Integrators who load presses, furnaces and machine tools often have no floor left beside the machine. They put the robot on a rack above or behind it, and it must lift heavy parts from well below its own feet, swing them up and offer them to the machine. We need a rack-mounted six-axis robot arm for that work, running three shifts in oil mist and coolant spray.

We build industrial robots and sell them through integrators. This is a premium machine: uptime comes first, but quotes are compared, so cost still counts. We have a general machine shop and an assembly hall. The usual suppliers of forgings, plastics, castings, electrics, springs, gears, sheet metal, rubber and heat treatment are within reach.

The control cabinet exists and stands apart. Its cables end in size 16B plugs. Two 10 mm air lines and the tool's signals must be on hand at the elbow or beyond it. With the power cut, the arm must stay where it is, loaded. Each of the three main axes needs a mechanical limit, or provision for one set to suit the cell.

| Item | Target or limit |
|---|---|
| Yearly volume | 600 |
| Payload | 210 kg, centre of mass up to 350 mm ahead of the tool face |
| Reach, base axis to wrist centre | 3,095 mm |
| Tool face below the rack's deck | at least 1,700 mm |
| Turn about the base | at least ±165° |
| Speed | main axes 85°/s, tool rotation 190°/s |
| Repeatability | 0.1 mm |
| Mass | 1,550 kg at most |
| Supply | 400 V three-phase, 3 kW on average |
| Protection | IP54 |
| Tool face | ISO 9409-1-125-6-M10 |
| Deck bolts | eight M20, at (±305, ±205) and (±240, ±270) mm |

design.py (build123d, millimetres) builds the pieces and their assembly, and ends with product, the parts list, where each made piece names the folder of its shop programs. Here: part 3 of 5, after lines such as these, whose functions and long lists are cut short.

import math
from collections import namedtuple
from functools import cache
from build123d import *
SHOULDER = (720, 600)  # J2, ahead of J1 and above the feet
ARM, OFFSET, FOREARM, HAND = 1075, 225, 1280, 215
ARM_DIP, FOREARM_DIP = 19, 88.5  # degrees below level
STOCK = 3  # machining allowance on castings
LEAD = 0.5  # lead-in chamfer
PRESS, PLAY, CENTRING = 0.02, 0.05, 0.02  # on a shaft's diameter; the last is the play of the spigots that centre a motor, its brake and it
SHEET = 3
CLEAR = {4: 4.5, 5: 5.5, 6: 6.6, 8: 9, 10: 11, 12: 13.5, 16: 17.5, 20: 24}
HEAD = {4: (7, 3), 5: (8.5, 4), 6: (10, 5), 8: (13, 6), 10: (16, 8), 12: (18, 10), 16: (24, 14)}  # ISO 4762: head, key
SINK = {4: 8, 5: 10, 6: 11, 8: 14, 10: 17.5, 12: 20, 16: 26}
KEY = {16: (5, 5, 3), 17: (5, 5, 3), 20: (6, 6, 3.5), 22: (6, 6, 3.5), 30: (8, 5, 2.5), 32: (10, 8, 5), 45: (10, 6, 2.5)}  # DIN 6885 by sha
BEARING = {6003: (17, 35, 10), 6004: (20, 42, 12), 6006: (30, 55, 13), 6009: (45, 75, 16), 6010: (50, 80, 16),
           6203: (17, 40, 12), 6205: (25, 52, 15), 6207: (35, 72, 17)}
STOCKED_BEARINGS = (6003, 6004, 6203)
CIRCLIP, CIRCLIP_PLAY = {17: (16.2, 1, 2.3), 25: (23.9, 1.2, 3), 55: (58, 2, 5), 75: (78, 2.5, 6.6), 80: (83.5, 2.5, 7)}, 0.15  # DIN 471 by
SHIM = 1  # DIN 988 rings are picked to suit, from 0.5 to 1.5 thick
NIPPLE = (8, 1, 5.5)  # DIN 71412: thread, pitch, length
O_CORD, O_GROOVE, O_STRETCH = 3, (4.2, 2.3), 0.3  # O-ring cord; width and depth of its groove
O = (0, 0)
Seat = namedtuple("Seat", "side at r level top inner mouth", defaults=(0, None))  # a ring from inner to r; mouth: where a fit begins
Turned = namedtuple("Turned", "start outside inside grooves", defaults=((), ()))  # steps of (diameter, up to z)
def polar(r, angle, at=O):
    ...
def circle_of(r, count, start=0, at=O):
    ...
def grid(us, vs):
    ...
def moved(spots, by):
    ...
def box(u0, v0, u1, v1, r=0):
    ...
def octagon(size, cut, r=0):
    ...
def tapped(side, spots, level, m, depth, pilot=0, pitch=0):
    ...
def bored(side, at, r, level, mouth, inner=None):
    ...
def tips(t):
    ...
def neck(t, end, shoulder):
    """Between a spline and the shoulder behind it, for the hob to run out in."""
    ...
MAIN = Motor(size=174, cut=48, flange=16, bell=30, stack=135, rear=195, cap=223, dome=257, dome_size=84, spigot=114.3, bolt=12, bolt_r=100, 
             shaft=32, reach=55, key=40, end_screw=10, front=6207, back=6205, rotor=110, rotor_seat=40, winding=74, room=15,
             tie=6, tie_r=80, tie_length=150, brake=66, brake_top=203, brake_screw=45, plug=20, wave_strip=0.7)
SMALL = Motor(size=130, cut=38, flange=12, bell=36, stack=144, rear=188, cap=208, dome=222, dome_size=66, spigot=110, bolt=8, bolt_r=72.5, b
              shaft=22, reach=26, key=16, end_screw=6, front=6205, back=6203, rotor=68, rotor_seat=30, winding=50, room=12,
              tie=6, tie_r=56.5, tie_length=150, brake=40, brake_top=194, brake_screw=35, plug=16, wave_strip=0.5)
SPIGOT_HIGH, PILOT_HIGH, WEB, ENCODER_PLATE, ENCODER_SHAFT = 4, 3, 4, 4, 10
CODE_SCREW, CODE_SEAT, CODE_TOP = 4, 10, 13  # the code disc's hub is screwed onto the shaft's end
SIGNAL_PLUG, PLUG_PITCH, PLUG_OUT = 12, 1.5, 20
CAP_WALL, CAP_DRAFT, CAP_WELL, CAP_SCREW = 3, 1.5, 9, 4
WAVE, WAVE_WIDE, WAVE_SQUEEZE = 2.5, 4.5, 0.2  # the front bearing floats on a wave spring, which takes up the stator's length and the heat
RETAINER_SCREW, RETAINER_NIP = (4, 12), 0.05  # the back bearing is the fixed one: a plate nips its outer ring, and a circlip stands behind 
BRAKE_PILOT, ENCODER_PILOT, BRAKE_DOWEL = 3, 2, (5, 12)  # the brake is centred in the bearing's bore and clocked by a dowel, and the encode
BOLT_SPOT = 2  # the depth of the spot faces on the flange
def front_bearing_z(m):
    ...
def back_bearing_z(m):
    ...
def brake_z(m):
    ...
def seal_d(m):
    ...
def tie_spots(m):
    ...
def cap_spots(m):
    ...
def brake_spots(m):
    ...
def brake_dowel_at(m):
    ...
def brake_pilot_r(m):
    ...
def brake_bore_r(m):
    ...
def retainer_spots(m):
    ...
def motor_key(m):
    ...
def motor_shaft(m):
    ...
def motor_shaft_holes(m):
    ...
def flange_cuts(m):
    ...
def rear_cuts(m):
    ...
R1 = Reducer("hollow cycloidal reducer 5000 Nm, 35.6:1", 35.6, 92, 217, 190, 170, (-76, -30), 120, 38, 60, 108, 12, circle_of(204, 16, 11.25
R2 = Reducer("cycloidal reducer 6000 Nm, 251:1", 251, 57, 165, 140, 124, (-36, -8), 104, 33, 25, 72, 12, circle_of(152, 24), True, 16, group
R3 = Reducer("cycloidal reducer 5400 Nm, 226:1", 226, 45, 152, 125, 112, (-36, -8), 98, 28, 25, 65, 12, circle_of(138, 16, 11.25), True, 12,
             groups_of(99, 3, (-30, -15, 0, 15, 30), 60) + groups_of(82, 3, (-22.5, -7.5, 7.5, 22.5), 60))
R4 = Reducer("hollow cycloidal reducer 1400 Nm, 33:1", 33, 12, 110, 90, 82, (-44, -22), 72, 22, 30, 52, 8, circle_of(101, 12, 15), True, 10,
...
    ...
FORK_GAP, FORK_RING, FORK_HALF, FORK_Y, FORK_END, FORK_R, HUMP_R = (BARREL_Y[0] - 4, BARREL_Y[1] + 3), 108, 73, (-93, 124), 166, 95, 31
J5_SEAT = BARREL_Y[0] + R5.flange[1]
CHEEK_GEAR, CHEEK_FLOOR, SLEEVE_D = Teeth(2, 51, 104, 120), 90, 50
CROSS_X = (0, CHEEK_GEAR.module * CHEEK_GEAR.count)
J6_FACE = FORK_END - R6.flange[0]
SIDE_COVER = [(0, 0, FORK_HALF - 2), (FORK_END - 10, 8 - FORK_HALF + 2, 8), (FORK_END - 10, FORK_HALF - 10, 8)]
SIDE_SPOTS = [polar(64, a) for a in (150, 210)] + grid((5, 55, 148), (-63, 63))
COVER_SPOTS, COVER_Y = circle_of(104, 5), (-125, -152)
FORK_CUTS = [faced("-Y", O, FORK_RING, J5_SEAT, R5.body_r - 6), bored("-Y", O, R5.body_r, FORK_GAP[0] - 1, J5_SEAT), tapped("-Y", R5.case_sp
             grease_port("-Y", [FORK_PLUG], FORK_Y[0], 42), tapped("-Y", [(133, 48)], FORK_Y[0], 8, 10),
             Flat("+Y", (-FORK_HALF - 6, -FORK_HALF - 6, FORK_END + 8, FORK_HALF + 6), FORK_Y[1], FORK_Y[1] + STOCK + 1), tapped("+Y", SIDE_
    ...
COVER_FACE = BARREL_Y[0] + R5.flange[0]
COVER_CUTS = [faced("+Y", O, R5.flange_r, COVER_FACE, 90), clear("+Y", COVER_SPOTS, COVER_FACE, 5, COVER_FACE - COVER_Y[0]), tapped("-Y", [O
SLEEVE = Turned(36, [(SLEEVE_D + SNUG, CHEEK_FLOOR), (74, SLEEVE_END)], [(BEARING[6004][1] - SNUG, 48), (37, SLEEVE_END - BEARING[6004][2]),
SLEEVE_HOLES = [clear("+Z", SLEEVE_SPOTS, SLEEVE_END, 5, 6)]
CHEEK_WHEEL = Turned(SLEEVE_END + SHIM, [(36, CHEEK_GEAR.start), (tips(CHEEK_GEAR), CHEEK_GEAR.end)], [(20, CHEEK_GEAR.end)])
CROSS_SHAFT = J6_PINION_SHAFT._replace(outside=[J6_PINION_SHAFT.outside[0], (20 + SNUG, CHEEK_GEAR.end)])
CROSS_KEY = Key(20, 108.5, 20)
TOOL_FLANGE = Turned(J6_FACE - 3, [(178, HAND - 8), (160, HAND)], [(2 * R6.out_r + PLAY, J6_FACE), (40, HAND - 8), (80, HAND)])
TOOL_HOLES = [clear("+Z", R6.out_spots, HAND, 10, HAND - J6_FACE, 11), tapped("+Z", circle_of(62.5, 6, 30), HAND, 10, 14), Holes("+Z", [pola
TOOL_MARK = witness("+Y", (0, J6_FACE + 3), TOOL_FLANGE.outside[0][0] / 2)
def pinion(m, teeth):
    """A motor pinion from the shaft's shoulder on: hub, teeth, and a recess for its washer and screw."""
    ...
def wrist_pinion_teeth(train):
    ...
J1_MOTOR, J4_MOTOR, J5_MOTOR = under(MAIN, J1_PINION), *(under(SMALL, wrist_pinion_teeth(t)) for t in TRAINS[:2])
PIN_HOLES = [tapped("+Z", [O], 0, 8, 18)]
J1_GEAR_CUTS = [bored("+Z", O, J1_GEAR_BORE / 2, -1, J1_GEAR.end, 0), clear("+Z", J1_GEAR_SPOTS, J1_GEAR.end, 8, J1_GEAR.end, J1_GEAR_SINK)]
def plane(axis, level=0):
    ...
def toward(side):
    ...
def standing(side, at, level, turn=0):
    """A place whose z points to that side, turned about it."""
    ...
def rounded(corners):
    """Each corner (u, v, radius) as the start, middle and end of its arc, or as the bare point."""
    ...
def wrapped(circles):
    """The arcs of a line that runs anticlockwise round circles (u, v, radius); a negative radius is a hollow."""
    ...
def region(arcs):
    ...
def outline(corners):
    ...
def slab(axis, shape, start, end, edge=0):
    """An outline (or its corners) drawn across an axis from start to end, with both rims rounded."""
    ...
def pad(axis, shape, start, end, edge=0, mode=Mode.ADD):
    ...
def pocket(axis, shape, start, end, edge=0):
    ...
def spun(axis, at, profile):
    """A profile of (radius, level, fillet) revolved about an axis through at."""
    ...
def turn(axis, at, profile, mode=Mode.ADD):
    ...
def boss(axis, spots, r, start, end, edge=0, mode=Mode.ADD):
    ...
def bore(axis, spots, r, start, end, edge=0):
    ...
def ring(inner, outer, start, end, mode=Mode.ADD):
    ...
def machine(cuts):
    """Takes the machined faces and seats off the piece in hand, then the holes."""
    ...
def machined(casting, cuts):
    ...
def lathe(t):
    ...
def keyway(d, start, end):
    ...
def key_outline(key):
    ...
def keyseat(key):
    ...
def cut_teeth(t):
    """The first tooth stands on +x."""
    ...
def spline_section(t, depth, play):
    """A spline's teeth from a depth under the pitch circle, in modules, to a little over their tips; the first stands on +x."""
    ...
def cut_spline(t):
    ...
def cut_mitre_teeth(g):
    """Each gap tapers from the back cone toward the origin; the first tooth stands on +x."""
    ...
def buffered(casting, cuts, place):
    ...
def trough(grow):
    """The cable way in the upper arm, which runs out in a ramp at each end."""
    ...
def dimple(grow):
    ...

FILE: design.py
@cache
def upper_arm_casting():
    w = ARM_WALL
    hubs = [spun("Y", at, box(0, 0, r + w + 5, ARM_OUTER)) for at, r in zip((O, (ARM, 0)), DISH_R)]
    room = (slab("Y", ARM_ROOM_SIDE, 0, ARM_OUTER) & slab("Z", ARM_ROOM_PLAN, -300, 300)) - hubs - slab("Y", [(0, 176), (330, 42), (330, 220), (0, 220)], 0, LUG_Y[0] + w)
    rib = slab("Z", STOP_RIB, -STOP_RIB_WIDE / 2, STOP_RIB_WIDE / 2)
    room -= [trough(WAY_WALL), dimple(w), Rot(0, -sum(STOP_ANGLES) / 2, 0) * rib]
    stop = [polar(r, a) for r, a in ((STOP_R[0], STOP_ANGLES[0]), (STOP_R[1], STOP_ANGLES[0]), (STOP_R[1], STOP_ANGLES[1]), (STOP_R[0], STOP_ANGLES[1]))]
    stop_foot = [stop[0], polar(STOP_R[1] + 40, STOP_ANGLES[0]), polar(STOP_R[1] + 40, STOP_ANGLES[1]), stop[3]]
    dog = [polar(r, 180 + a, (ARM, 0)) for r, a in ((DOG_R[0], -DOG_HALF), (DOG_R[1], -DOG_HALF), (DOG_R[1], DOG_HALF), (DOG_R[0], DOG_HALF))]
    with BuildPart() as p:
        pad("Y", region(wrapped(ARM_SIDE)), 0, ARM_OUTER + 10)
        pad("Z", ARM_PLAN, -300, 300, mode=Mode.INTERSECT)
        fillet([e for e in p.edges() if not along_a_face(p.part, e)], ARM_EDGE)
        pad("Y", region(wrapped(LUG)), *LUG_Y, 12)
        boss("Y", [CRANK], 52, ARM_OUTER - 20, ARM_OUTER + STOCK)
        boss("Y", ARM_PADS, 15, ARM_OUTER - 20, ARM_OUTER + 3)
        pad("Y", ARM_BOSS, *ARM_BOSS_Y, 4)
        add([spun("Y", at, box(0, face - CARRIER_PILOT - STOCK, r, face)) for at, face, r in zip((O, (ARM, 0)), (J2_FACE, J3_FACE), HUB_PADS)])
        loft([plane("Y", STOP_Y) * outline([(*c, 5) for c in stop]), plane("Y", ARM_INNER + 8) * outline([(*c, 5) for c in stop_foot])], ruled=True)
        pad("Y", [(*c, 4) for c in dog], DOG_Y, J3_FACE + 6)
        turn("Y", O, [(0, DISH_Y[0] + STOCK), (DISH_R[0], DISH_Y[0] + STOCK, 8), (DISH_R[0] + 5, ARM_OUTER + 20), (0, ARM_OUTER + 20)], Mode.SUBTRACT)
        turn("Y", (ARM, 0), [(0, DISH_Y[1] + STOCK), (DISH_R[1], DISH_Y[1] + STOCK, 5), (DISH_R[1] + 8, ARM_OUTER + 10), (0, ARM_OUTER + 10)], Mode.SUBTRACT)
        bore("Y", [O], 56, ARM_INNER - 10, J2_FACE + 8, 4)
        bore("Y", [(ARM, 0)], 56, J3_FACE - 15, J3_FACE + 22, 6)
        pocket("Y", SLOT, *SLOT_Y)
        bore("Y", [CRANK], PIN_D / 2 - STOCK, SLOT_Y[1] - 1, ARM_OUTER + 10)
        add([room, trough(0), dimple(0)], mode=Mode.SUBTRACT)
        boss("Y", [ARM_BOND], 11, WAY_Y - 20, ARM_BOND_Y + STOCK)
        bore("Y", CORE_HOLES, 22, 0, 190)
        bore("Y", WAY_HOLES, 16, WAY_Y - 20, WAY_Y + 5)  # they carry the core
    return p.part


def along_a_face(part, edge):
    """True where the two faces at an edge run into each other without a crease."""
    spot = edge @ 0.5
    normals = [f.normal_at(spot) for f in part.faces() if edge in f.edges()]
    return len(normals) < 2 or normals[0].get_angle(normals[1]) < 5


def make_upper_arm():
    return machined(upper_arm_casting(), ARM_CUTS)


def elbow_buffer_place(k):
    """On the face of a horn, with x along the radius."""
    angle, face = J3_BUFFER_ANGLES[k], (-90, 90)[k]
    (nx, nz), (rx, rz) = polar(1, angle + face), polar(1, angle)
    return Plane((rx * J3_BUFFER_R, J3_SEAT + J3_BUFFER[1] / 2, rz * J3_BUFFER_R), x_dir=(rx, 0, rz), z_dir=(nx, 0, nz)).location * Pos(0, 0, -J3_BUFFER[2])


@cache
def elbow_casting():
    rear, front, seat = CASE_X[0] - STOCK, CASE_X[1] + STOCK, J3_SEAT + STOCK
    with BuildPart() as p:
        turn("Y", O, [(0, J3_MOTOR_Y - STOCK), (110, J3_MOTOR_Y - STOCK), (116, ELBOW_Y, 5), (ELBOW_R, ELBOW_Y, 10), (ELBOW_R, seat - 6), (ELBOW_R - 6, seat), (0, seat)])
        boss("Y", circle_of(156, 13, 123)[:4], 15, ELBOW_Y - 4, 62, 4)
        pad("Y", [(*polar(r, a), 6) for r, a in ((140, 168), (186, 163), (186, 147), (140, 140))], ELBOW_Y + 8, 70, 4)
        pad("Y", ELBOW_NECK, ELBOW_Y + 4, J3_SEAT - 1, 6)
        for k, s in enumerate((1, -1)):
            add(slab("Z", box(-J3_BUFFER[0] / 2, -s * J3_BUFFER[1] / 2, J3_BUFFER[0] / 2, s * (J3_BUFFER[1] / 2 + 8), 4), -J3_HORN, 0).moved(elbow_buffer_place(k)))
        pad("X", MOTOR_PLATE, rear, CASE_ROOM[0] + 7)
        pad("X", GEAR_CASE, CASE_ROOM[0], CASE_X[1] - 3)
        boss("X", [AXIS], ROOT_SPIGOT + 8, CASE_ROOM[0] + 11, CASE_ROOM[1] + 4, 5)
        turn("X", AXIS, [(0, CASE_ROOM[1] - 4), (ROOT_R - 8, CASE_ROOM[1] - 4), (ROOT_R, CASE_ROOM[1] + 2), (ROOT_R, front), (0, front)])
        for x in PAD_X:
            pad("Y", box(x - 11, 172, x + 11, 266, 11), SIDE_PAD_Y, -140)
            pad("Z", box(x - 11, -104, x + 11, -11, 11), 340, TOP_PAD_Z)
        boss("Z", [TOP_PLUG], 15, 340, TOP_PLUG_Z)
        boss("Y", ELBOW_PLUGS, 17, GEAR_CASE[0][0] - 6, -140)
        pocket("X", GEAR_CASE_ROOM, *CASE_ROOM, 4)
        bore("X", [AXIS], ROOT_SPIGOT - STOCK, CASE_ROOM[0] + 20, front + 1)
        bore("X", [AXIS], ROOT_SPIGOT, CASE_ROOM[0] + 34, CASE_ROOM[1] - 1)
        boss("X", [AXIS], 25, CASE_ROOM[0] - 2, CASE_ROOM[0] + STOCK)
        for spot, r, train in zip(WRIST_MOTORS, PINION_ROOMS, TRAINS):
            bore("X", [spot], r, rear - 5, train.teeth.end + 4, 3)
        turn("Y", O, [(0, -10), (40, -10), (40, 20), (R3.body_r - 12, 20, 6), (R3.body_r - 12, 42), (R3.body_r - STOCK, 42), (R3.body_r - STOCK, 120), (0, 120)], Mode.SUBTRACT)
        pocket("Y", [(50, 156, 6), (120, 98, 8), (160, 122), (160, 198), (116, 198, 20)], 30, 78, 4)
        pocket("Y", [(172, 82, 8), (214, 82, 8), (214, 22, 20), (172, -20, 8)], 0, J3_SEAT - 28)
    return p.part


def make_elbow_housing():
    return buffered(elbow_casting(), ELBOW_CUTS, elbow_buffer_place)


@cache
def forearm_casting():
    rear, front, inner = CASE_X[1] - 8 - STOCK, COLLAR_X + STOCK, TUBE_R - TUBE_WALL
    with BuildPart() as p:
        turn("X", O, [(0, rear), (ROOT_SPIGOT + STOCK, rear), (ROOT_SPIGOT + STOCK, CASE_X[1] - STOCK), (ROOT_R, CASE_X[1] - STOCK), (ROOT_R, ROOT_X + STOCK, 4),
                      (ROOT_PAD.d / 2 + 2, ROOT_X + STOCK), (ROOT_PAD.d / 2 + 1, ROOT_X), (97, ROOT_X, 12), (82, 295, 110), (TUBE_R, 370, 500), (TUBE_R, 922, 90), (90, 955, 20), (COLLAR_R, 968, 9), (COLLAR_R, front), (0, front)])
        add([slab("Z", box(x - 15, -37, x + 15, 37, 15), 45, TUBE_R + 12, 3) for x in BOSS_X])
        fillet([e for e in p.edges() if BOSS_X[0] - 20 < e.center().X < BOSS_X[-1] + 20 and abs(math.hypot(*tuple(e @ 0.5)[1:]) - TUBE_R) < 0.01 and e.length < 100], 8)
        turn("X", O, [(0, rear - 1), (32, rear - 1), (32, 260), (84, 260, 8), (71, 297, 60), (inner - 2, 370, 400), (inner + 1.5, 924, 60), (80, 956), (81, 972), (R4.body_r - STOCK, 972),
                      (R4.body_r - STOCK, front + 1), (0, front + 1)], Mode.SUBTRACT)
        turn("X", O, [(30, BULKHEAD[0], 2), (42, BULKHEAD[0]), (50, BULKHEAD[0] + 3), (TUBE_R - 2, BULKHEAD[0] + 3), (TUBE_R + 1, BULKHEAD[1]), (30, BULKHEAD[1])])
        add([spun("Z", (COLLAR_PLUG_X, 0), box(0, s * 82, 13, s * COLLAR_PLUG_Z)) for s in (-1, 1)])
    return p.part


def make_forearm():
    return machined(forearm_casting(), FOREARM_CUTS)


@cache
def wrist_body_casting():
    y, z, r = NECK
    shoulder = -J5_BEARINGS_Z[0]
    with BuildPart() as p:
        pad("X", box(-y, -z, y, z, r), WRIST_FLANGE[1] - 5, 0)
        turn("X", O, [(0, WRIST_FLANGE[0] - STOCK), (WRIST_FLANGE_R, WRIST_FLANGE[0] - STOCK), (WRIST_FLANGE_R, WRIST_FLANGE[1] + STOCK, 9),
                      (WRIST_PAD.d / 2 + 1.5, WRIST_FLANGE[1] + STOCK), (WRIST_PAD.d / 2 + 0.5, WRIST_FLANGE[1]), (63, WRIST_FLANGE[1]), (46, WRIST_FLANGE[1] + 14), (0, WRIST_FLANGE[1] + 14)])
        boss("Y", [O], BARREL_R, BARREL_Y[0] - STOCK, BARREL_Y[1] + STOCK)
        pocket("Y", box(-20, BARREL_FLAT - 5, 20, BARREL_FLAT), -60, 70)
        turn("Y", O, [(0, -60), (MITRE_ROOM, -60), (MITRE_ROOM, FORK_BEARING_Y - 8), (36.5, FORK_BEARING_Y - 5), (36.5, 70), (0, 70)], Mode.SUBTRACT)
        turn("X", O, [(0, -250), (37.5, -250), (37.5, shoulder - STOCK), (35, shoulder - STOCK), (35, shoulder + 6), (MITRE_ROOM - 0.5, shoulder + 6, 2), (MITRE_ROOM - 0.5, -12), (0, -12)], Mode.SUBTRACT)
    return p.part


def make_wrist_body():
    return machined(wrist_body_casting(), WRIST_CUTS)


@cache
def wrist_fork_casting():
    h, end, low = FORK_HALF, FORK_END, CROSS_X[1]
    room, (left, right) = tips(CHEEK_GEAR) / 2 + STOCK, FORK_GAP
    with BuildPart() as p:
        turn("X", O, [(0, 104), (52, 104), (78, 122, 20), (FORK_R, 140, 14), (FORK_R, end + STOCK), (0, end + STOCK)])
        pad("Y", box(118, -h, end - 2, h, 6), FORK_Y[0] + 2, FORK_Y[1] - 10)
        boss("Y", [(low, 0)], HUMP_R, left - 5, right + 5)
        pad("Y", [(40, -h - 14), (end - 1, -h, 8), (end - 1, h, 8), (40, h + 14)], FORK_Y[0], left - 1, 5)
        turn("Y", O, [(0, J5_SEAT - STOCK), (FORK_RING, J5_SEAT - STOCK), (FORK_RING, left - 12, 8), (FORK_RING - 12, left, 6), (0, left)])
        pad("Y", region(wrapped([(0, 0, h + 1), (end - 9, 8 - h - 1, 8), (end - 9, h - 7, 8)])), right, FORK_Y[1] + STOCK, 3)
        bore("Y", [O], R5.body_r - STOCK, -110, left + 0.5)
        bore("Y", [(x, 0) for x in CROSS_X], room, CHEEK_FLOOR + STOCK, 140, 3)
        bore("Y", [O], SLEEVE_D / 2 - 2, right - 1, 100)
        bore("Y", [(low, 0)], SLEEVE_D / 2 - 1.5, -28, 100, 3)
        turn("X", O, [(0, low + 4), (27, low + 4, 6), (28, 130), (R6.out_r, 130, 3), (R6.out_r, 140), (R6.body_r - STOCK, 140), (R6.body_r - STOCK, 180), (0, 180)], Mode.SUBTRACT)
    return p.part


def make_wrist_fork():
    return machined(wrist_fork_casting(), FORK_CUTS)


@cache
def wrist_cover_casting():
    rim, top = COVER_Y
    with BuildPart() as p:
        turn("Y", O, [(0, top), (94, top, 12), (97, rim, 2), (R5.flange_r - 0.5, rim, 3), (R5.flange_r, COVER_FACE + STOCK), (99, COVER_FACE + STOCK), (98.5, rim + 6, 2),
                      (90, rim + 6, 3), (88, top + 7, 6), (12, top + 7), (10, top + 11), (0, top + 11)])
    return p.part


def make_wrist_cover():
    return machined(wrist_cover_casting(), COVER_CUTS)


# ================================================================ motor pieces
@cache
def motor_flange_casting(m):
    z, (_, outer, wide) = front_bearing_z(m), BEARING[m.front]
    floor = min(z + wide - 2, m.bell - m.room)  # of the end winding's room, round the bearing's hub
    with BuildPart() as p:
        pad("Z", octagon(m.size, m.size * 0.07, 8), -STOCK, m.flange + BOLT_SPOT)
        pad("Z", octagon(m.size, m.cut, 4), m.flange, m.bell + STOCK)
        boss("Z", [O], m.spigot / 2 + STOCK, -SPIGOT_HIGH - STOCK, 0)
        turn("Z", O, [(0, -10), (seal_d(m) / 2 - STOCK, -10), (seal_d(m) / 2 - STOCK, z + STOCK), (outer / 2 - STOCK, z + STOCK), (outer / 2 - STOCK, z + wide + STOCK),
                      (outer / 2 + 6, z + wide + STOCK), (outer / 2 + 8, floor), (m.winding - 2, floor, 3), (m.winding - 2, m.bell + 5), (0, m.bell + 5)], Mode.SUBTRACT)
    return p.part


@cache
def motor_rear_casting(m):
    z, outer = back_bearing_z(m), BEARING[m.back][1]
    with BuildPart() as p:
        pad("Z", octagon(m.size, m.cut, 4), m.stack - STOCK, m.rear + STOCK)
        turn("Z", O, [(0, m.stack - 5), (m.winding - 2, m.stack - 5), (m.winding - 2, z + 1, 3), (outer / 2 + 13, z + 1), (outer / 2 + 12, z - STOCK), (outer / 2 - 5, z - STOCK),
                      (outer / 2 - 5, brake_z(m) + STOCK), (m.brake - 2, brake_z(m) + STOCK), (m.brake - 2, m.rear + 5), (0, m.rear + 5)], Mode.SUBTRACT)
    return p.part


def make_main_flange():
    return machined(motor_flange_casting(MAIN), flange_cuts(MAIN))


def make_small_flange():
    return machined(motor_flange_casting(SMALL), flange_cuts(SMALL))


def make_main_rear():
    return machined(motor_rear_casting(MAIN), rear_cuts(MAIN))


def make_small_rear():
    return machined(motor_rear_casting(SMALL), rear_cuts(SMALL))


def keyed_shaft(steps, keys, holes=()):
    with BuildPart() as p:
        lathe(steps)
        for key in keys:
            keyseat(key)
        machine(holes)
    return p.part


def make_motor_shaft(m):
    return keyed_shaft(motor_shaft(m), [motor_key(m)], motor_shaft_holes(m))


def make_main_shaft():
    return make_motor_shaft(MAIN)


def make_small_shaft():
    return make_motor_shaft(SMALL)


def make_j1_motor_shaft():
    return make_motor_shaft(J1_MOTOR)


def make_j4_motor_shaft():
    return make_motor_shaft(J4_MOTOR)


def make_j5_motor_shaft():
    return make_motor_shaft(J5_MOTOR)


def make_wave_spring(m):
    """Four waves; 4 high when free."""
    outer, swing = BEARING[m.front][1] / 2 - 0.5, (WAVE + WAVE_SQUEEZE - m.wave_strip) / 2
    rims = [Edge.make_spline([Vector(*polar(r, a), swing * (1 - math.cos(math.radians(4 * a)))) for a in range(0, 360, 15)], periodic=True) for r in (outer - WAVE_WIDE, outer)]
    with BuildPart() as p:
        add(Solid.extrude(Face.make_surface_from_curves(*rims), (0, 0, m.wave_strip)))
    return p.part


def drafted(size, cut, r, start, end):
    """An octagonal block that narrows upward by the cap's draft."""
    lean = (end - start) * math.tan(math.radians(CAP_DRAFT))
    return Solid.make_loft([plane("Z", start) * outline(octagon(size, cut, r)).outer_wire(),
                            plane("Z", end) * outline(octagon(size - 2 * lean, cut - 0.586 * lean, r - lean)).outer_wire()], ruled=True)


@cache
def cap_skin(m):
    """The cap's outside, with the wells for its screws."""
    w = CAP_WALL
    with BuildPart() as p:
        add(drafted(m.size - 2, m.cut, 9, m.rear, m.cap))
        fillet(p.faces().sort_by(Axis.Z)[-1].edges(), 4.5)
        add(drafted(m.dome_size, m.dome_size * 0.22, 9, m.cap - 1, m.dome))
        fillet(p.faces().sort_by(Axis.Z)[-1].edges(), 4.5)
        add([spun("Z", at, [(0, m.rear + w), (CAP_WELL / 2 - 0.3, m.rear + w), (CAP_WELL / 2 + 0.1, m.cap + 1), (0, m.cap + 1)]) for at in cap_spots(m)], mode=Mode.SUBTRACT)
        bore("Z", cap_spots(m), CLEAR[CAP_SCREW] / 2, m.rear - 1, m.rear + w + 1)
    return p.part


@cache
def cap_room(m):
    w = CAP_WALL
    with BuildPart() as p:
        add(drafted(m.size - 2 - 2 * w, m.cut - 0.586 * w, 9 - w, m.rear, m.cap - w))
        fillet(p.faces().sort_by(Axis.Z)[-1].edges(), 1.5)
        add(drafted(m.dome_size - 2 * w, m.dome_size * 0.22 - 0.586 * w, 9 - w, m.cap - w - 1, m.dome - w))
        fillet(p.faces().sort_by(Axis.Z)[-1].edges(), 1.5)
        add([spun("Z", at, [(0, m.rear - 1), (CAP_WELL / 2 + 1.7, m.rear - 1), (CAP_WELL / 2 + 2.1, m.cap), (0, m.cap)]) for at in cap_spots(m)], mode=Mode.SUBTRACT)
    return p.part


def encoder_cap(m):
    with BuildPart() as p:
        add(cap_skin(m))
        add(cap_room(m), mode=Mode.SUBTRACT)
    return p.part


def make_main_cap():
    return encoder_cap(MAIN)


def make_small_cap():
    return encoder_cap(SMALL)


def make_stator(m):
    gap = m.rotor / 2 + 0.7
    with BuildPart() as p:
        pad("Z", octagon(m.size - 1, m.cut, 4), m.bell, m.stack)
        boss("Z", [O], m.winding - PLAY, m.bell - PILOT_HIGH, m.stack + PILOT_HIGH)
        turn("Z", O, box(gap + 3, m.bell - m.room + 2, m.winding - 4, m.stack + m.room - 2, 3))  # end windings
        bore("Z", [O], gap, 0, m.rear)
        bore("Z", tie_spots(m), CLEAR[m.tie] / 2, 0, m.rear)
    return p.part


def make_rotor(m):
    with BuildPart() as p:
        ring(m.rotor_seat / 2, m.rotor / 2, m.bell, m.stack)
    return p.part


def make_brake(m):
    with BuildPart() as p:
        ring(brake_bore_r(m), m.brake, brake_z(m), m.brake_top)
        ring(brake_bore_r(m), brake_pilot_r(m) - CENTRING / 2, brake_z(m) - BRAKE_PILOT, brake_z(m))
        chamfer(p.faces().sort_by(Axis.Z)[0].outer_wire().edges(), LEAD)
        bore("Z", [brake_dowel_at(m)], (BRAKE_DOWEL[0] + PLAY) / 2, 0, brake_z(m) + BRAKE_DOWEL[1] / 2 + 1)
        ring(0, m.brake - 12, m.brake_top - 11.2, m.brake_top - 5.8, Mode.SUBTRACT)
        bore("Z", brake_spots(m), CLEAR[4] / 2, 0, m.dome)
    return p.part


def make_brake_disc(m):
    r = (BEARING[m.back][0] - 2 * PRESS) / 2
    with BuildPart() as p:
        ring(r, r + 5, m.brake_top - 16, m.brake_top - 3)
        ring(r, m.brake - 13, m.brake_top - 11, m.brake_top - 6)
    return p.part


def make_encoder(m):
    z, r = m.brake_top, m.dome_size / 2 - 9
    with BuildPart() as p:
        boss("Z", [O], m.brake, z, z + ENCODER_PLATE)
        ring(brake_bore_r(m) - 3.5, brake_bore_r(m) - CENTRING / 2, z - ENCODER_PILOT, z)
        chamfer(p.faces().sort_by(Axis.Z)[0].outer_wire().edges(), LEAD)
        boss("Z", [O], r, z + 1, m.dome - 6, 2)
        turn("Z", O, [(0, z - 1), (9, z - 1), (9, z + 6), (r - 3, z + 6), (r - 3, z + 16), (0, z + 16)], Mode.SUBTRACT)
        bore("Z", [O], CODE_SCREW + 0.5, z, m.dome)
        bore("Z", brake_spots(m), CLEAR[4] / 2, 0, m.dome)
    return p.part


def make_code_disc(m):
    with BuildPart() as p:
        ring(CLEAR[CODE_SCREW] / 2, 8.5, m.brake_top + 1, m.brake_top + CODE_TOP)
        ring(8, m.dome_size / 2 - 13, m.brake_top + 11, m.brake_top + 12.5)
        bore("Z", [O], ENCODER_SHAFT / 2, m.brake_top, m.brake_top + CODE_SEAT)
    return p.part


def make_plug(d):
    """An angled circular plug in its receptacle; the lead leaves along +x."""
    r = d / 2 + 3
    with BuildPart() as p:
        boss("Z", [O], d / 2, -9, 0)
        boss("Z", [O], r, 0, PLUG_OUT + r, 2)
        boss("X", [(0, PLUG_OUT)], r - 2, 0, r + 12, 1)
    return p.part


# ================================================================ reducers, whose teeth aren't drawn
def main_bearing(r, k):
    z = (-r.plate + 1, r.plate - r.length - 1 - r.plate * 0.4)[k]
    return r.out_r - 3, r.out_r + (r.body_r - r.out_r) * 0.45, z, z + r.plate * 0.4


def post(r, angle, grow=0):
    inner, outer, half = r.sun_r + 8 - grow, r.out_r - 5 + grow, 22 + math.degrees(grow / (r.sun_r + 8))
    return region([tuple(Vector(polar(outer, angle + a)) for a in (-half, 0, half)), tuple(Vector(polar(inner, angle + a)) for a in (half, 0, -half))])


def crank_spots(r):
    return circle_of(r.crank_r, 3, 60)


def eccentric_r(r):
    return min(r.crank_r * 0.3, r.out_r - r.crank_r - 9)


def planet_z(r):
    return -r.length - PLANET_GAP - r.planet, -r.length - PLANET_GAP


def carrier_tap_depth(r):
    return min(r.plate - 2, 2 * r.out_m)


def make_reducer_case(r):
    with BuildPart() as p:
        ring(r.out_r + 0.3, r.body_r - PLAY / 2, 2 - r.length, -NOSE)
        turn("Z", O, box(r.body_r - 2, r.flange[0], r.flange_r, r.flange[1]))
        chamfer(p.edges().filter_by(GeomType.CIRCLE).group_by(SortBy.RADIUS)[-1], 1)
        for k in (0, 1):
            ring(*main_bearing(r, k), Mode.SUBTRACT)
        bore("Z", r.case_spots, CLEAR[r.case_m] / 2, r.flange[0] - 0.5, r.flange[1] + 0.5)
        if r.sunk:
            bore("Z", r.case_spots, SINK[r.case_m] / 2, r.flange[1] - r.case_m - 1, r.flange[1] + 0.5)
        if r is R5:
            bore("Z", COVER_SPOTS, 2.5, r.flange[0] - 1, r.flange[1] + 1)
    return p.part

def make_reducer_carrier(r):
    with BuildPart() as p:
        ring(0, r.out_r, -r.plate, 0)
        ring(0, r.out_r, -r.length, r.plate - r.length)
        add([slab("Z", post(r, a), r.plate - r.length, -r.plate) for a in (0, 120, 240)])
        if r is R5:
            ring(0, 42 - PLAY / 2, 0, CARRIER_PILOT)
        for k in (0, 1):
            ring(*main_bearing(r, k), Mode.SUBTRACT)
        bore("Z", [O], r.sun_r + PLAY, -r.length - 1, 10 if r in (R1, R4, R5) else -r.plate / 2)
        bore("Z", crank_spots(r), eccentric_r(r) * 0.65, -r.length - 1, 3 - r.plate)
        if r is R5:
            bore("Z", r.out_spots, CLEAR[r.out_m] / 2, -r.length - 1, 1)
            bore("Z", J5_DOWEL_SPOTS, J5_DOWEL[0] / 2, -J5_DOWEL[1] / 2 - 1, 1)
        else:
            bore("Z", r.out_spots, r.out_m / 2, -carrier_tap_depth(r) - 2, 1)
    return p.part


def make_main_bearing(r):
    inner, outer, start, end = main_bearing(r, 0)
    with BuildPart() as p:
        ring(inner + PLAY, outer, PLAY, end - start - PLAY)
    return p.part


def disc_wide(r):
    return (r.length - 2 * r.plate) / 2


def make_cycloid_disc(r):
    with BuildPart() as p:
        ring(r.sun_r + 2, r.out_r - ECCENTRIC, 0.2, disc_wide(r) - 0.2)
        add([slab("Z", post(r, a, 1.5), -1, disc_wide(r)) for a in (0, 120, 240)], mode=Mode.SUBTRACT)
        bore("Z", crank_spots(r), eccentric_r(r), -1, disc_wide(r))
    return p.part


def make_crankshaft(r):
    with BuildPart() as p:
        ring(0, eccentric_r(r) * 0.65, planet_z(r)[1], 3 - r.plate)
        ring(0, r.crank_r - r.sun_r - 0.3, *planet_z(r))  # planet gear
        for k, side in enumerate((-1, 1)):
            z = r.plate - r.length + k * disc_wide(r)
            boss("Z", [(side * ECCENTRIC, 0)], eccentric_r(r), z + 0.2, z + disc_wide(r) - 0.2)
    return p.part


def make_j1_input():
    top = J1_GEAR_Z - J1_FACE
    with BuildPart() as p:
        turn("Z", O, [(47, planet_z(R1)[0]), (R1.sun_r, planet_z(R1)[0]), (R1.sun_r, 0.1), (76, 0.1), (76, top), ((J1_GEAR_BORE - PLAY) / 2, top), ((J1_GEAR_BORE - PLAY) / 2, top + 10), (47, top + 10)])
        bore("Z", J1_GEAR_SPOTS, 4, top - 20, top + 1)
    return p.part


INPUT_GRIP, INPUT_LONG = 30, 68  # beyond the motor's shaft


def make_sun_gear():
    """The input gear of J2 and J3, from the end of the motor's shaft."""
    start = SPIGOT_HIGH + 1 - MAIN.reach
    with BuildPart() as p:
        ring(CLEAR[MAIN.end_screw] / 2, R2.sun_r, start, INPUT_LONG)
        bore("Z", [O], MAIN.shaft / 2, start - 1, 0)
        keyway(MAIN.shaft, start - 1, 0)
        bore("Z", [O], SINK[MAIN.end_screw] / 2, INPUT_GRIP, INPUT_LONG + 1)
    return p.part


def make_j4_input():
    start, end = J4_SHAFT.outside[-2][1] + 1 - J4_FACE, J4_SHAFT.outside[-1][1] + 1 - J4_FACE
    with BuildPart() as p:
        ring(J4_SHAFT.inside[0][0] / 2, R4.sun_r, start, -2)
        ring(R4.sun_r - 1, R4.sun_r + 1, R4.plate - R4.length + 0.1, -R4.plate - 0.1)
        bore("Z", [O], 22.5, start - 1, end)
        keyway(45, start - 1, end)
    return p.part


def mitre_input(g, screw, r, tip_z, end):
    """A reducer's input shaft with its splined stub, from the tip of the mitre's cone, which lies at tip_z of the reducer."""
    s, stub = math.copysign(1, tip_z), g.spline
    with BuildPart() as p:
        lathe(Turned(stub.start, [(tips(stub), g.back + SHIM), (2 * r.sun_r, s * (tip_z - end))], grooves=[neck(stub, g.back, tips(stub))]))
        ring(r.sun_r - 1, r.sun_r + 1, *sorted(s * (tip_z - z) for z in (r.plate - r.length + 0.1, -r.plate - 0.1)))
        cut_spline(stub)
        machine([tapped("-Z", [O], stub.start, screw, END_THREAD)])
    return p.part


def make_j5_input():
    return mitre_input(J5_OUT_MITRE, J5_END_SCREW, R5, -BARREL_Y[0], planet_z(R5)[0])


def make_j6_input():
    return mitre_input(J6_IN_MITRE, J6_END_SCREW, R6, CROSS_X[1] - J6_FACE, -R6.plate / 2 - 0.1)


# ================================================================ gears, shafts and other turned pieces
def gear(steps, teeth, holes=()):
    with BuildPart() as p:
        lathe(steps)
        machine(holes)
        keyway(min(d for d, _ in steps.inside), steps.start - 1, steps.outside[-1][1] + 1)
        cut_teeth(teeth)
    return p.part


def turned(steps, holes=()):
    with BuildPart() as p:
        lathe(steps)
        machine(holes)
    return p.part


def make_j1_pinion():
    return gear(pinion(MAIN, J1_PINION), J1_PINION)


def make_j1_gear():
    with BuildPart() as p:
        boss("Z", [O], tips(J1_GEAR) / 2, J1_GEAR.start, J1_GEAR.end)
        machine(J1_GEAR_CUTS)
        cut_teeth(J1_GEAR)
    return p.part


def wrist_pinion(train):
    return gear(pinion(SMALL, wrist_pinion_teeth(train)), wrist_pinion_teeth(train))


def make_j4_pinion():
    return wrist_pinion(J4_TRAIN)


def make_j5_pinion():
    return wrist_pinion(J5_TRAIN)


def make_j6_pinion():
    return wrist_pinion(J6_TRAIN)


def make_j4_gear():
    return gear(J4_GEAR, J4_TRAIN.teeth)


def make_j5_gear():
    return gear(J5_GEAR, J5_TRAIN.teeth)


def make_j6_gear():
    return gear(J6_GEAR, J6_TRAIN.teeth, RAM_HOLES)


def make_cheek_gear():
    return gear(CHEEK_WHEEL, CHEEK_GEAR)


def make_j4_spacer():
    return make_tube(*SPACERS["J4"])


def make_j5_spacer():
    return make_tube(*SPACERS["J5"])


def make_j6_spacer():
    return make_tube(*SPACERS["J6"])


def make_j4_shaft():
    return keyed_shaft(J4_SHAFT, SHAFT_KEYS["J4"])


def make_j5_shaft():
    return keyed_shaft(J5_SHAFT, SHAFT_KEYS["J5"])


def make_j6_shaft():
    return keyed_shaft(J6_SHAFT, SHAFT_KEYS["J6"])


def make_j5_pinion_shaft():
    with BuildPart() as p:
        lathe(J5_PINION_SHAFT)
        cut_spline(J5_MITRE.spline)
        keyway(30, J5_SOCKET[0] - 1, J5_SOCKET[1] + 1)
    return p.part


def mitre_shaft(steps, key):
    with BuildPart() as p:
        lathe(steps)
        cut_spline(J6_MITRE.spline)
        keyseat(key)
        machine([J6_END_HOLE])
    return p.part


def make_j6_pinion_shaft():
    return mitre_shaft(J6_PINION_SHAFT, COUPLING_KEY)


def make_j6_coupling():
    with BuildPart() as p:
        lathe(COUPLING)
        keyway(COUPLING_KEY.shaft, COUPLING.start - 1, J5_SOCKET[0])
    return p.part


def make_cross_shaft():
    return mitre_shaft(CROSS_SHAFT, CROSS_KEY)


def make_cable_pipe():
    return turned(J1_PIPE)


def make_bearing_sleeve():
    return turned(SLEEVE, SLEEVE_HOLES)


def make_tool_flange():
    return turned(TOOL_FLANGE, [*TOOL_HOLES, TOOL_MARK])


def make_pivot_pin():
    return turned(PIVOT_PIN, PIN_HOLES)


def make_rod_pin():
    return turned(ROD_PIN, PIN_HOLES)


def make_pin_bush():
    return turned(PIN_BUSH, BUSH_HOLES)


def make_guide_bush():
    return turned(GUIDE_BUSH, GUIDE_HOLES)


def make_rod():
    return turned(ROD)


def make_spring(coil):
    with BuildPart() as p:
        ring(coil.outer / 2 - coil.wire, coil.outer / 2, 0, SPRING_LONG)
    return p.part


def make_outer_spring():
    return make_spring(OUTER_SPRING)


def make_middle_spring():
    return make_spring(MIDDLE_SPRING)


def make_inner_spring():
    return make_spring(INNER_SPRING)


# ================================================================ sheet pieces, flat in their own xy
Blank = namedtuple("Blank", "arcs thick holes windows", defaults=((),))  # arcs: an outline, or a disc's diameter; holes: (diameter, spots)
HATCH = Blank(rounded(box(-HATCH_HALF, 8, HATCH_HALF, HATCH_TOP - 4, 6)), SHEET, [(CLEAR[8], HATCH_SPOTS)])
GUARD_PLATE = Blank(rounded(GUARD), SHEET, [(CLEAR[8], GUARD_SPOTS)], [rounded([(214, 700, 2), (222, 684, 2), (278, 640, 2), (270, 656, 2)])])
ARM_COVER = Blank(rounded(box(*ARM_PLATE, 10)), SHEET, [(CLEAR[6], ARM_PLATE_SPOTS)])
REAR_COVER = Blank(156, 5, [(CLEAR[6], REAR_SPOTS)])
PIN_CAP = Blank(PIN_CAP_D, 5, [(CLEAR[6], PIN_SPOTS), (CLEAR[8], [O])])
WRIST_SIDE = Blank(wrapped(SIDE_COVER), 5, [(CLEAR[5], SIDE_SPOTS)])
STAND_PLATE = Blank(rounded(STAND), 6, [(CLEAR[8], STAND_SPOTS), (7, moved(STAND_SPOTS, (0, -18)) + [polar(20 * k, 138, (318, 537)) for k in range(4)])])
STAND_HOLES = [tapped("+Z", circle_of(CLAMP_SPAN / 2, 2, STAND_CLAMP[1] + 90, STAND_CLAMP[0]), STAND_PLATE.thick, 6, 9)]
PANEL_TAPS = [at for socket in SOCKET_AT for at in moved(SOCKET_SCREWS, socket)] + moved(BATTERY_SCREWS, BATTERY_AT)
PANEL_HOLES = [tapped("+Z", PANEL_TAPS, 5, 4, 7), tapped("+Z", [EARTH_AT], 5, 6, 8)]
PANEL = Blank(rounded(box(2 - BOX_HALF, BOX_Z[0], BOX_HALF - 2, BOX_Z[1], 12)), 5, [(CLEAR[6], PANEL_SPOTS), (AIR_THREAD[0] + 1, AIR_IN)],
              [rounded(box(u - w / 2, v - h / 2, u + w / 2, v + h / 2, 3)) for (u, v), (w, h) in [*((at, SOCKET_CUT) for at in SOCKET_AT), (BATTERY_AT, (BATTERY_CUT, BATTERY_CUT))]])

MAIN_RETAINER, SMALL_RETAINER = (Blank(outer + 22, SHEET, [(CLEAR[RETAINER_SCREW[0]], retainer_spots(m)), (outer - 8, [O])]) for m in (MAIN, SMALL) for outer in [BEARING[m.back][1]])
GROMMET_EDGE = box(*(c + s * GROMMET_SQUEEZE for c, s in zip(DUCT_WAY, (-1, -1, 1, 1))), 16 + GROMMET_SQUEEZE)
GROMMET = Blank(rounded(GROMMET_EDGE), GROMMET_THICK, [(d, [at]) for d, at in GROMMET_WAYS.values()])


def cut_sheet(blank, holes=()):
    with BuildPart() as p:
        if isinstance(blank.arcs, list):
            pad("Z", region(blank.arcs), 0, blank.thick)
        else:
            boss("Z", [O], blank.arcs / 2, 0, blank.thick)
        for d, spots in blank.holes:
            bore("Z", spots, d / 2, -1, blank.thick + 1)
        for window in blank.windows:
            pocket("Z", region(window), -1, blank.thick + 1)
        machine(holes)
    return p.part


def make_cable_grommet():
    return cut_sheet(GROMMET)


def make_main_retainer():
    return cut_sheet(MAIN_RETAINER)


def make_small_retainer():
    return cut_sheet(SMALL_RETAINER)


def make_hatch():
    return cut_sheet(HATCH)


def make_cable_guard():
    return cut_sheet(GUARD_PLATE)


def make_arm_cover():
    return cut_sheet(ARM_COVER)


def make_rear_cover():
    return cut_sheet(REAR_COVER)


def make_pin_cap():
    return cut_sheet(PIN_CAP)


def make_side_cover():
    return cut_sheet(WRIST_SIDE)


def make_panel():
    return cut_sheet(PANEL, PANEL_HOLES)


# An angle bracket: its face lies in xy up to the line y = 0, where a flange folds up. Flange holes are at (x, height).
Angle = namedtuple("Angle", "face span high holes flange_holes")
BEND_R = 4
BEND_OUT = BEND_R + SHEET
CONNECTOR_BRACKET = Angle([(-x, z - CASE_BOTTOM, 6) for x, z in CONNECTOR_FACE[::-1]], (-CONNECTOR_FACE[-1][0], -CONNECTOR_FACE[0][0]), CONNECTOR_REACH - CONNECTOR_Y,
                          [(d + 0.4, [(-x, z - CASE_BOTTOM) for x, z in spots]) for d, spots in ((AIR_THREAD[0], AIR_OUT), (SOCKET_THREAD, [ROUND_SOCKET_AT, *TOOL_SOCKETS]))],
                          [(CLEAR[6], [(-x, y - CONNECTOR_Y) for x, y in BRACKET_SPOTS])])
GUIDE_Y = 140
TIE_AT, TIE_SPAN, TIE_BAND, TIE_HIGH, TIE_HOLE = (0, 22), (-80, -18), (7.6, 1.6), 24, 8.5  # the harness is tied to the guide
ELBOW_GUIDE = Angle([(-20, -15, 3), (-10, -24, 6), (-10, -90, 8), (66, -90, 8), (66, -24, 6), (48, -15, 6), (20, -15, 3)], (-20, 20), 29, [(TIE_HOLE, grid(TIE_AT, TIE_SPAN))],
                    [(CLEAR[6], [(z, GUIDE_Y - y) for y, z in GUIDE_SPOTS])])
# The riser plate hangs behind the window's top. Two ties draw all that crosses J1 onto a rubber pad on it, at the crown of the arch
RISER_TIE_AT, RISER_TIE_SPAN, RISER_TIE_HIGH, RISER_PAD_UP = (-11, 11), (-26, 35), 37, 8  # from the crown
RISER_PLATE = Blank(rounded([(-38, 745, 6), (-38, 719, 6), (2, 708, 12), (2, 629, 6), (54, 629, 6), (54, 745, 6)]), STAND_PLATE.thick,
                    [(TIE_HOLE, moved(grid(RISER_TIE_AT, RISER_TIE_SPAN), (ARCH_AT[0], CROWN_Z)))])
RISER_HOLES = [tapped("+Z", RISER_SPOTS, RISER_PLATE.thick, 6, 9)]


def angle_bracket(a):
    x0, x1 = a.span
    bend = region([(Vector(-BEND_OUT, 0), Vector(polar(BEND_OUT, -45, (-BEND_OUT, BEND_OUT))), Vector(0, BEND_OUT)),
                   (Vector(-SHEET, BEND_OUT), Vector(polar(BEND_R, -45, (-BEND_OUT, BEND_OUT))), Vector(-BEND_OUT, SHEET))])
    with BuildPart() as p:
        pad("Z", [(x0, -BEND_OUT), *a.face, (x1, -BEND_OUT)], 0, SHEET)
        pad("X", bend, x0, x1)
        pad("Y", [(x0, BEND_OUT), (x1, BEND_OUT), (x1, a.high, 6), (x0, a.high, 6)], -SHEET, 0)
        for d, spots in a.holes:
            bore("Z", spots, d / 2, -1, SHEET + 1)
        for d, spots in a.flange_holes:
            bore("Y", spots, d / 2, -SHEET - 1, 1)
    return p.part


def make_connector_bracket():
    return angle_bracket(CONNECTOR_BRACKET)


def make_harness_stand():
    return cut_sheet(STAND_PLATE, STAND_HOLES)


def make_riser_plate():
    return cut_sheet(RISER_PLATE, RISER_HOLES)


def make_elbow_guide():
    return angle_bracket(ELBOW_GUIDE)


CLAMP_INSIDE, CLAMP_END = 60, CLAMP_SPAN / 2 + 12
CLAMP_PAD = (50, 9)  # a pad 15 thick, as the harness squeezes it


def make_harness_clamp():
    """A saddle over the harness."""
    a, t, h = CLAMP_INSIDE / 2, SHEET, CLAMP_HIGH
    half = [(CLAMP_END, 0), (CLAMP_END, t), (a + t, t, BEND_R), (a + t, h + t, BEND_OUT)]
    under = [(a, h, BEND_R), (a, 0, BEND_OUT)]
    mirrored = lambda corners: [(-c[0], *c[1:]) for c in corners[::-1]]
    with BuildPart() as p:
        pad("X", half + mirrored(half) + mirrored(under) + under, -CLAMP_WIDE / 2, CLAMP_WIDE / 2)
        bore("Z", [(0, s * CLAMP_SPAN / 2) for s in (-1, 1)], CLEAR[6] / 2, -1, t + 1)
    return p.part


# ================================================================ standard parts
@cache
def make_screw(m, length):
    head, key = HEAD[m]
    with BuildPart() as p:
        turn("Z", O, [(0, -length), (m / 2 - 0.6, -length), (m / 2, 0.6 - length), (m / 2, 0), (head / 2, 0), (head / 2, 0.9 * m), (head * 0.44, m), (0, m)])
        pocket("Z", circle_of(key / math.sqrt(3), 6), 0.45 * m, m + 1)
    return p.part


def make_tube(inside, outside, long):
    with BuildPart() as p:
        ring(inside / 2, outside / 2, 0, long)
    return p.part


@cache
def make_bearing_ring(number, outer):
    d, big, wide = BEARING[number]
    land = d / 2 + 0.16 * (big - d) + 0.03 * outer
    track, half = land + 0.08 * (big - d) * (number not in STOCKED_BEARINGS), wide / 4 + 0.02 * outer  # the row of balls
    with BuildPart() as p:
        ring(*((land, big / 2) if outer else (d / 2, land)), 0, wide)
        if track > land:
            ring(land - 1, track, wide / 2 - half, wide / 2 + half, Mode.SUBTRACT if outer else Mode.ADD)
    return p.part


def make_key(key):
    _, high, seat = KEY[key.shaft]
    with BuildPart() as p:
        pad("X", key_outline(key), key.shaft / 2 - seat, key.shaft / 2 - seat + high)
    return p.part


@cache
def make_mitre(g):
    """The tip of its cone is at the origin, and its hub toward +z."""
    pitch, high, trim = g.module * g.count / 2, g.module / math.sqrt(2), 0.3 * g.module
    toe, slope = 2 * pitch - g.face * math.sqrt(2), (pitch - high) / (pitch + high)
    nose, rim = toe * slope / (1 + slope) + trim, pitch + high - trim
    s = g.spline
    with BuildPart() as p:
        turn("Z", O, [(0, g.front), (toe - g.front, g.front), (toe - nose, nose), (nose / slope, nose), (rim, rim * slope), (rim, 2 * pitch - rim),
                      (g.hub / 2, 2 * pitch - g.hub / 2), (g.hub / 2, g.back), (0, g.back)])
        pocket("Z", spline_section(s, 0.7, 0), g.front - 1, g.back + 1)
        if g is J5_MITRE:
            machine([Seat("-Z", O, J5_RECESS / 2, s.start + LEAD, 0), bored("+Z", O, J5_RECESS / 2, s.end + 2, J5_PILOT[1] - 1, 0), bored("+Z", O, J5_PILOT[0] / 2, J5_PILOT[1] - 1, g.back, 0)])
            bore("X", [(0, J5_SET_Z)], J5_SET_SCREW[0] / 2, -g.hub, g.hub)
        if g in (J5_OUT_MITRE, J6_IN_MITRE):
            bore("Z", [O], tips(s) / 2 + LAND_CLEAR, g.back - SHIM, g.back + 1)
        cut_mitre_teeth(g)
    return p.part


def make_circlip(d):
    floor, thick, wide = CIRCLIP[d]
    lugs = [polar(floor / 2 - 0.9 * wide, a) for a in (-18, 18)]
    with BuildPart() as p:
        boss("Z", [O], floor / 2, 0, thick)
        bore("Z", [(wide / 4, 0)], floor / 2 - 0.75 * wide, -1, thick + 1)
        boss("Z", lugs, wide / 2, 0, thick)
        pocket("Z", [O, polar(floor, -14), polar(floor, 14)], -1, thick + 1)
        bore("Z", lugs, 1.25, -1, thick + 1)
    return p.part


def make_shaft_circlip(d):
    floor, thick, wide = CIRCLIP[d]
    lugs = [polar(floor / 2 + 0.75 * wide, a) for a in (-14, 14)]
    with BuildPart() as p:
        boss("Z", [(-wide / 4, 0)], floor / 2 + 0.75 * wide, 0, thick)
        boss("Z", lugs, 0.7 * wide, 0, thick)
        bore("Z", [O], floor / 2, -1, thick + 1)
        pocket("Z", [O, polar(floor, -5), polar(floor, 5)], -1, thick + 1)
        bore("Z", lugs, wide / 3, -1, thick + 1)
    return p.part


def make_nipple():
    d, _, long = NIPPLE
    with BuildPart() as p:
        pad("Z", circle_of(9 / math.sqrt(3), 6), 0, 3)
        turn("Z", O, [(0, -long), (d / 2, -long), (d / 2, 0), (3, 0), (3, 3), (2.4, 5), (3.25, 7), (2, 9.5), (0, 9.5)])
    return p.part

def make_set_screw(m, length):
    with BuildPart() as p:
        boss("Z", [O], m / 2, -length, 0)
        pocket("Z", circle_of(m / 2 / math.sqrt(3), 6), -m / 2, 1)
    return p.part


def make_pipe_bushing():
    r = PIPE_BORE / 2
    with BuildPart() as p:
        turn("Z", O, [(r - 2, -3, 2.5), (r + 4, -3), (r + 4, 0), (r + PRESS, 0), (r + PRESS, 10), (r - 2, 10)])
    return p.part


def make_twin_clamp(twin):
    long, wide, high = twin.size
    with BuildPart() as p:
        pad("Z", box(-long / 2, -wide / 2, long / 2, wide / 2, 3), 0, high)
        for name, v in twin.ways.items():
            bore("X", [(v, high / 2)], GROMMET_WAYS[name][0] / 2, -long, long)
        bore("Z", [O], CLEAR[6] / 2, -1, high + 1)
    return p.part


def make_o_ring(d):
    with BuildPart() as p:
        Torus((d + O_CORD) / 2, O_CORD / 2)
    return p.part


def make_grease_plug(d):
    with BuildPart() as p:
        boss("Z", [O], d / 2, -d * 0.8, 0)
        boss("Z", [O], d / 2 + 2.5, 0, 3)
        pocket("Z", circle_of(d * 0.29, 6), -2, 4)
    return p.part


def make_nut():
    with BuildPart() as p:
        pad("Z", circle_of(NUT[0] / math.sqrt(3), 6), 0, NUT[1])
        bore("Z", [O], ROD_THREAD[0] / 2, -1, NUT[1] + 1)
    return p.part


def make_clamp_pad():
    long, thick = CLAMP_PAD
    with BuildPart() as p:
        pad("Z", box(-CLAMP_WIDE / 2, -long / 2, CLAMP_WIDE / 2, long / 2), CLAMP_HIGH - thick, CLAMP_HIGH)
    return p.part


def make_neck_pad():
    long, wide, thick = NECK_PAD
    with BuildPart() as p:
        pad("Z", box(-long / 2, -wide / 2, long / 2, wide / 2, 3), 0, thick)
    return p.part


def make_cable_tie(span, high, plate):
    """Through a plate's two holes and round the harness."""
    (a, b), (wide, t) = span, TIE_BAND
    with BuildPart() as p:
        pad("X", [(a - t / 2, -high - t, 8), (b + t / 2, -high - t, 4), (b + t / 2, plate + t, 1.5), (a - t / 2, plate + t, 1.5)], -wide / 2, wide / 2)
        pocket("X", [(a + t / 2, -high, 8 - t), (b - t / 2, -high, 4 - t), (b - t / 2, plate), (a + t / 2, plate)], -wide, wide)
    return p.part


def make_buffer(long, wide, high):
    with BuildPart() as p:
        pad("Z", box(-long / 2, -wide / 2, long / 2, wide / 2, 4), 0, high)
        bore("Z", [O], CLEAR[8] / 2, -1, high + 1)
        bore("Z", [O], SINK[8] / 2, BUFFER_BASE, high + 1)
    return p.part


def make_dowel(d, long):
    with BuildPart() as p:
        boss("Z", [O], d / 2, 0, long)
        chamfer(p.edges().filter_by(GeomType.CIRCLE), d / 10)
    return p.part


def make_spring_pin(d, long):
    with BuildPart() as p:
        add(make_dowel(d, long))
        bore("Z", [O], d / 2 - SPRING_PIN_WALL[d], -1, long + 1)
        pocket("Z", box(0, -SPRING_PIN_SLOT / 2, d, SPRING_PIN_SLOT / 2), -1, long + 1)
    return p.part


def make_base_socket():
    w, h = SOCKET_CUT
    with BuildPart() as p:
        pad("Z", box(-22, -57, 22, 57, 4), 0, 4)
        pad("Z", box(-21, -47, 21, 47, 5), 4, 28)
        pad("Z", box(0.3 - w / 2, 0.3 - h / 2, w / 2 - 0.3, h / 2 - 0.3, 3), -24, 0)
        pocket("Z", box(-17, -42, 17, 42, 3), 12, 30)
        bore("Z", SOCKET_SCREWS, CLEAR[4] / 2, -1, 5)
    return p.part


def make_battery_case():
    a = BATTERY_CUT / 2 - 0.3
    with BuildPart() as p:
        pad("Z", box(-53, -53, 53, 53, 6), 0, 4)
        pad("Z", box(-a, -a, a, a, 3), 1 - CELL[1], 0)
        bore("Z", CELL_SPOTS, CELL[0] / 2 + 0.3, 4 - CELL[1], 5)
        bore("Z", BATTERY_SCREWS, CLEAR[4] / 2, -1, 5)
    return p.part


def make_battery_lid():
    with BuildPart() as p:
        pad("Z", box(-53, -53, 53, 53, 6), 0, 6)
        bore("Z", BATTERY_SCREWS, CLEAR[4] / 2, -1, 7)
    return p.part


def make_air_fitting():
    with BuildPart() as p:
        boss("Z", [O], AIR_THREAD[0] / 2, -12, 0)
        pad("Z", circle_of(24 / math.sqrt(3), 6), 0, 8)
        boss("Z", [O], 9, 7, 28, 1)
        bore("Z", [O], 3.75, -13, 29)
    return p.part


def make_bulkhead_nut(d):
    with BuildPart() as p:
        pad("Z", circle_of(d * 0.58 + 3.5, 6), 0, 6)
        bore("Z", [O], d / 2, -1, 7)
    return p.part


def make_earth_lug():
    hole, eye, thick = EARTH_LUG
    with BuildPart() as p:
        ring(hole / 2, eye / 2, 0, thick)
        pad("Z", box(hole / 2 + 1, -2.5, LUG_REACH / 2 + 1, 2.5), 0, thick)
        boss("X", [(0, LUG_BARREL / 2 + 0.2)], LUG_BARREL / 2, LUG_REACH / 2, LUG_REACH)
    return p.part


def make_earth_nut():
    """ISO 4032 M6."""
    with BuildPart() as p:
        pad("Z", circle_of(10 / math.sqrt(3), 6), 0, 5.2)
        bore("Z", [O], 3, -1, 6)
    return p.part


def make_tool_socket(square):
    with BuildPart() as p:
        boss("Z", [O], SOCKET_THREAD / 2, -22, 0)
        if square:
            pad("Z", box(-36, -23, 36, 23, 7), 0, 14)
            pad("Z", box(-33, -20, 33, 20, 7), 13, 36, 4)
        else:
            boss("Z", [O], 29, 0, 8, 1)
            boss("Z", [O], 25, 7, 32, 5)
    return p.part


# ================================================================ places
DIP = math.radians(FOREARM_DIP)
RACK = ARM * math.sin(math.radians(ARM_DIP)) + (FOREARM + HAND) * math.sin(DIP) - (OFFSET - TOOL_FLANGE.outside[-1][0] / 2) * math.cos(DIP) - SHOULDER[1]
BASE = Pos(0, 0, RACK)
UPPER = BASE * Pos(SHOULDER[0], 0, SHOULDER[1]) * Rot(0, ARM_DIP, 0)
FORE = UPPER * Pos(ARM, 0, 0) * Rot(0, FOREARM_DIP - ARM_DIP, 0)
WRIST = FORE * Pos(FOREARM, 0, OFFSET)
PIN = polar(math.hypot(*CRANK), math.degrees(math.atan2(CRANK[1], CRANK[0])) - ARM_DIP, SHOULDER)
PIN_REACH = math.dist(PIN, PIVOT)
BALANCER = BASE * Pos(PIVOT[0], ROD_Y, PIVOT[1]) * Rot(0, -math.degrees(math.atan2(PIN[1] - PIVOT[1], PIN[0] - PIVOT[0])), 0)
SPRING_START = PIN_REACH - ROD_SHOULDER - (DISC_HUB - DISC_WEB - 4)
SPRING_LONG = SHELL_X[1] - SPRING_SEAT - SPRING_START


def on(frame, side, spots, level, turn=0):
    return [frame * standing(side, at, level, turn) for at in spots]


def each(frames, places):
    return [frame * place for frame in frames for place in places]


def at(frame, *xyz):
    return list((frame * Pos(*xyz)).position)


def along(frame, side):
    return list((frame * Pos(toward(side))).position - frame.position)


def meshing(frame, target, count, gap):
    """Turns a gear so that a tooth, or a gap, points at the gear it runs with."""
    p = (frame.inverse() * target).position
    return frame * Rot(0, 0, math.degrees(math.atan2(p.Y, p.X)) + gap * 180 / count)
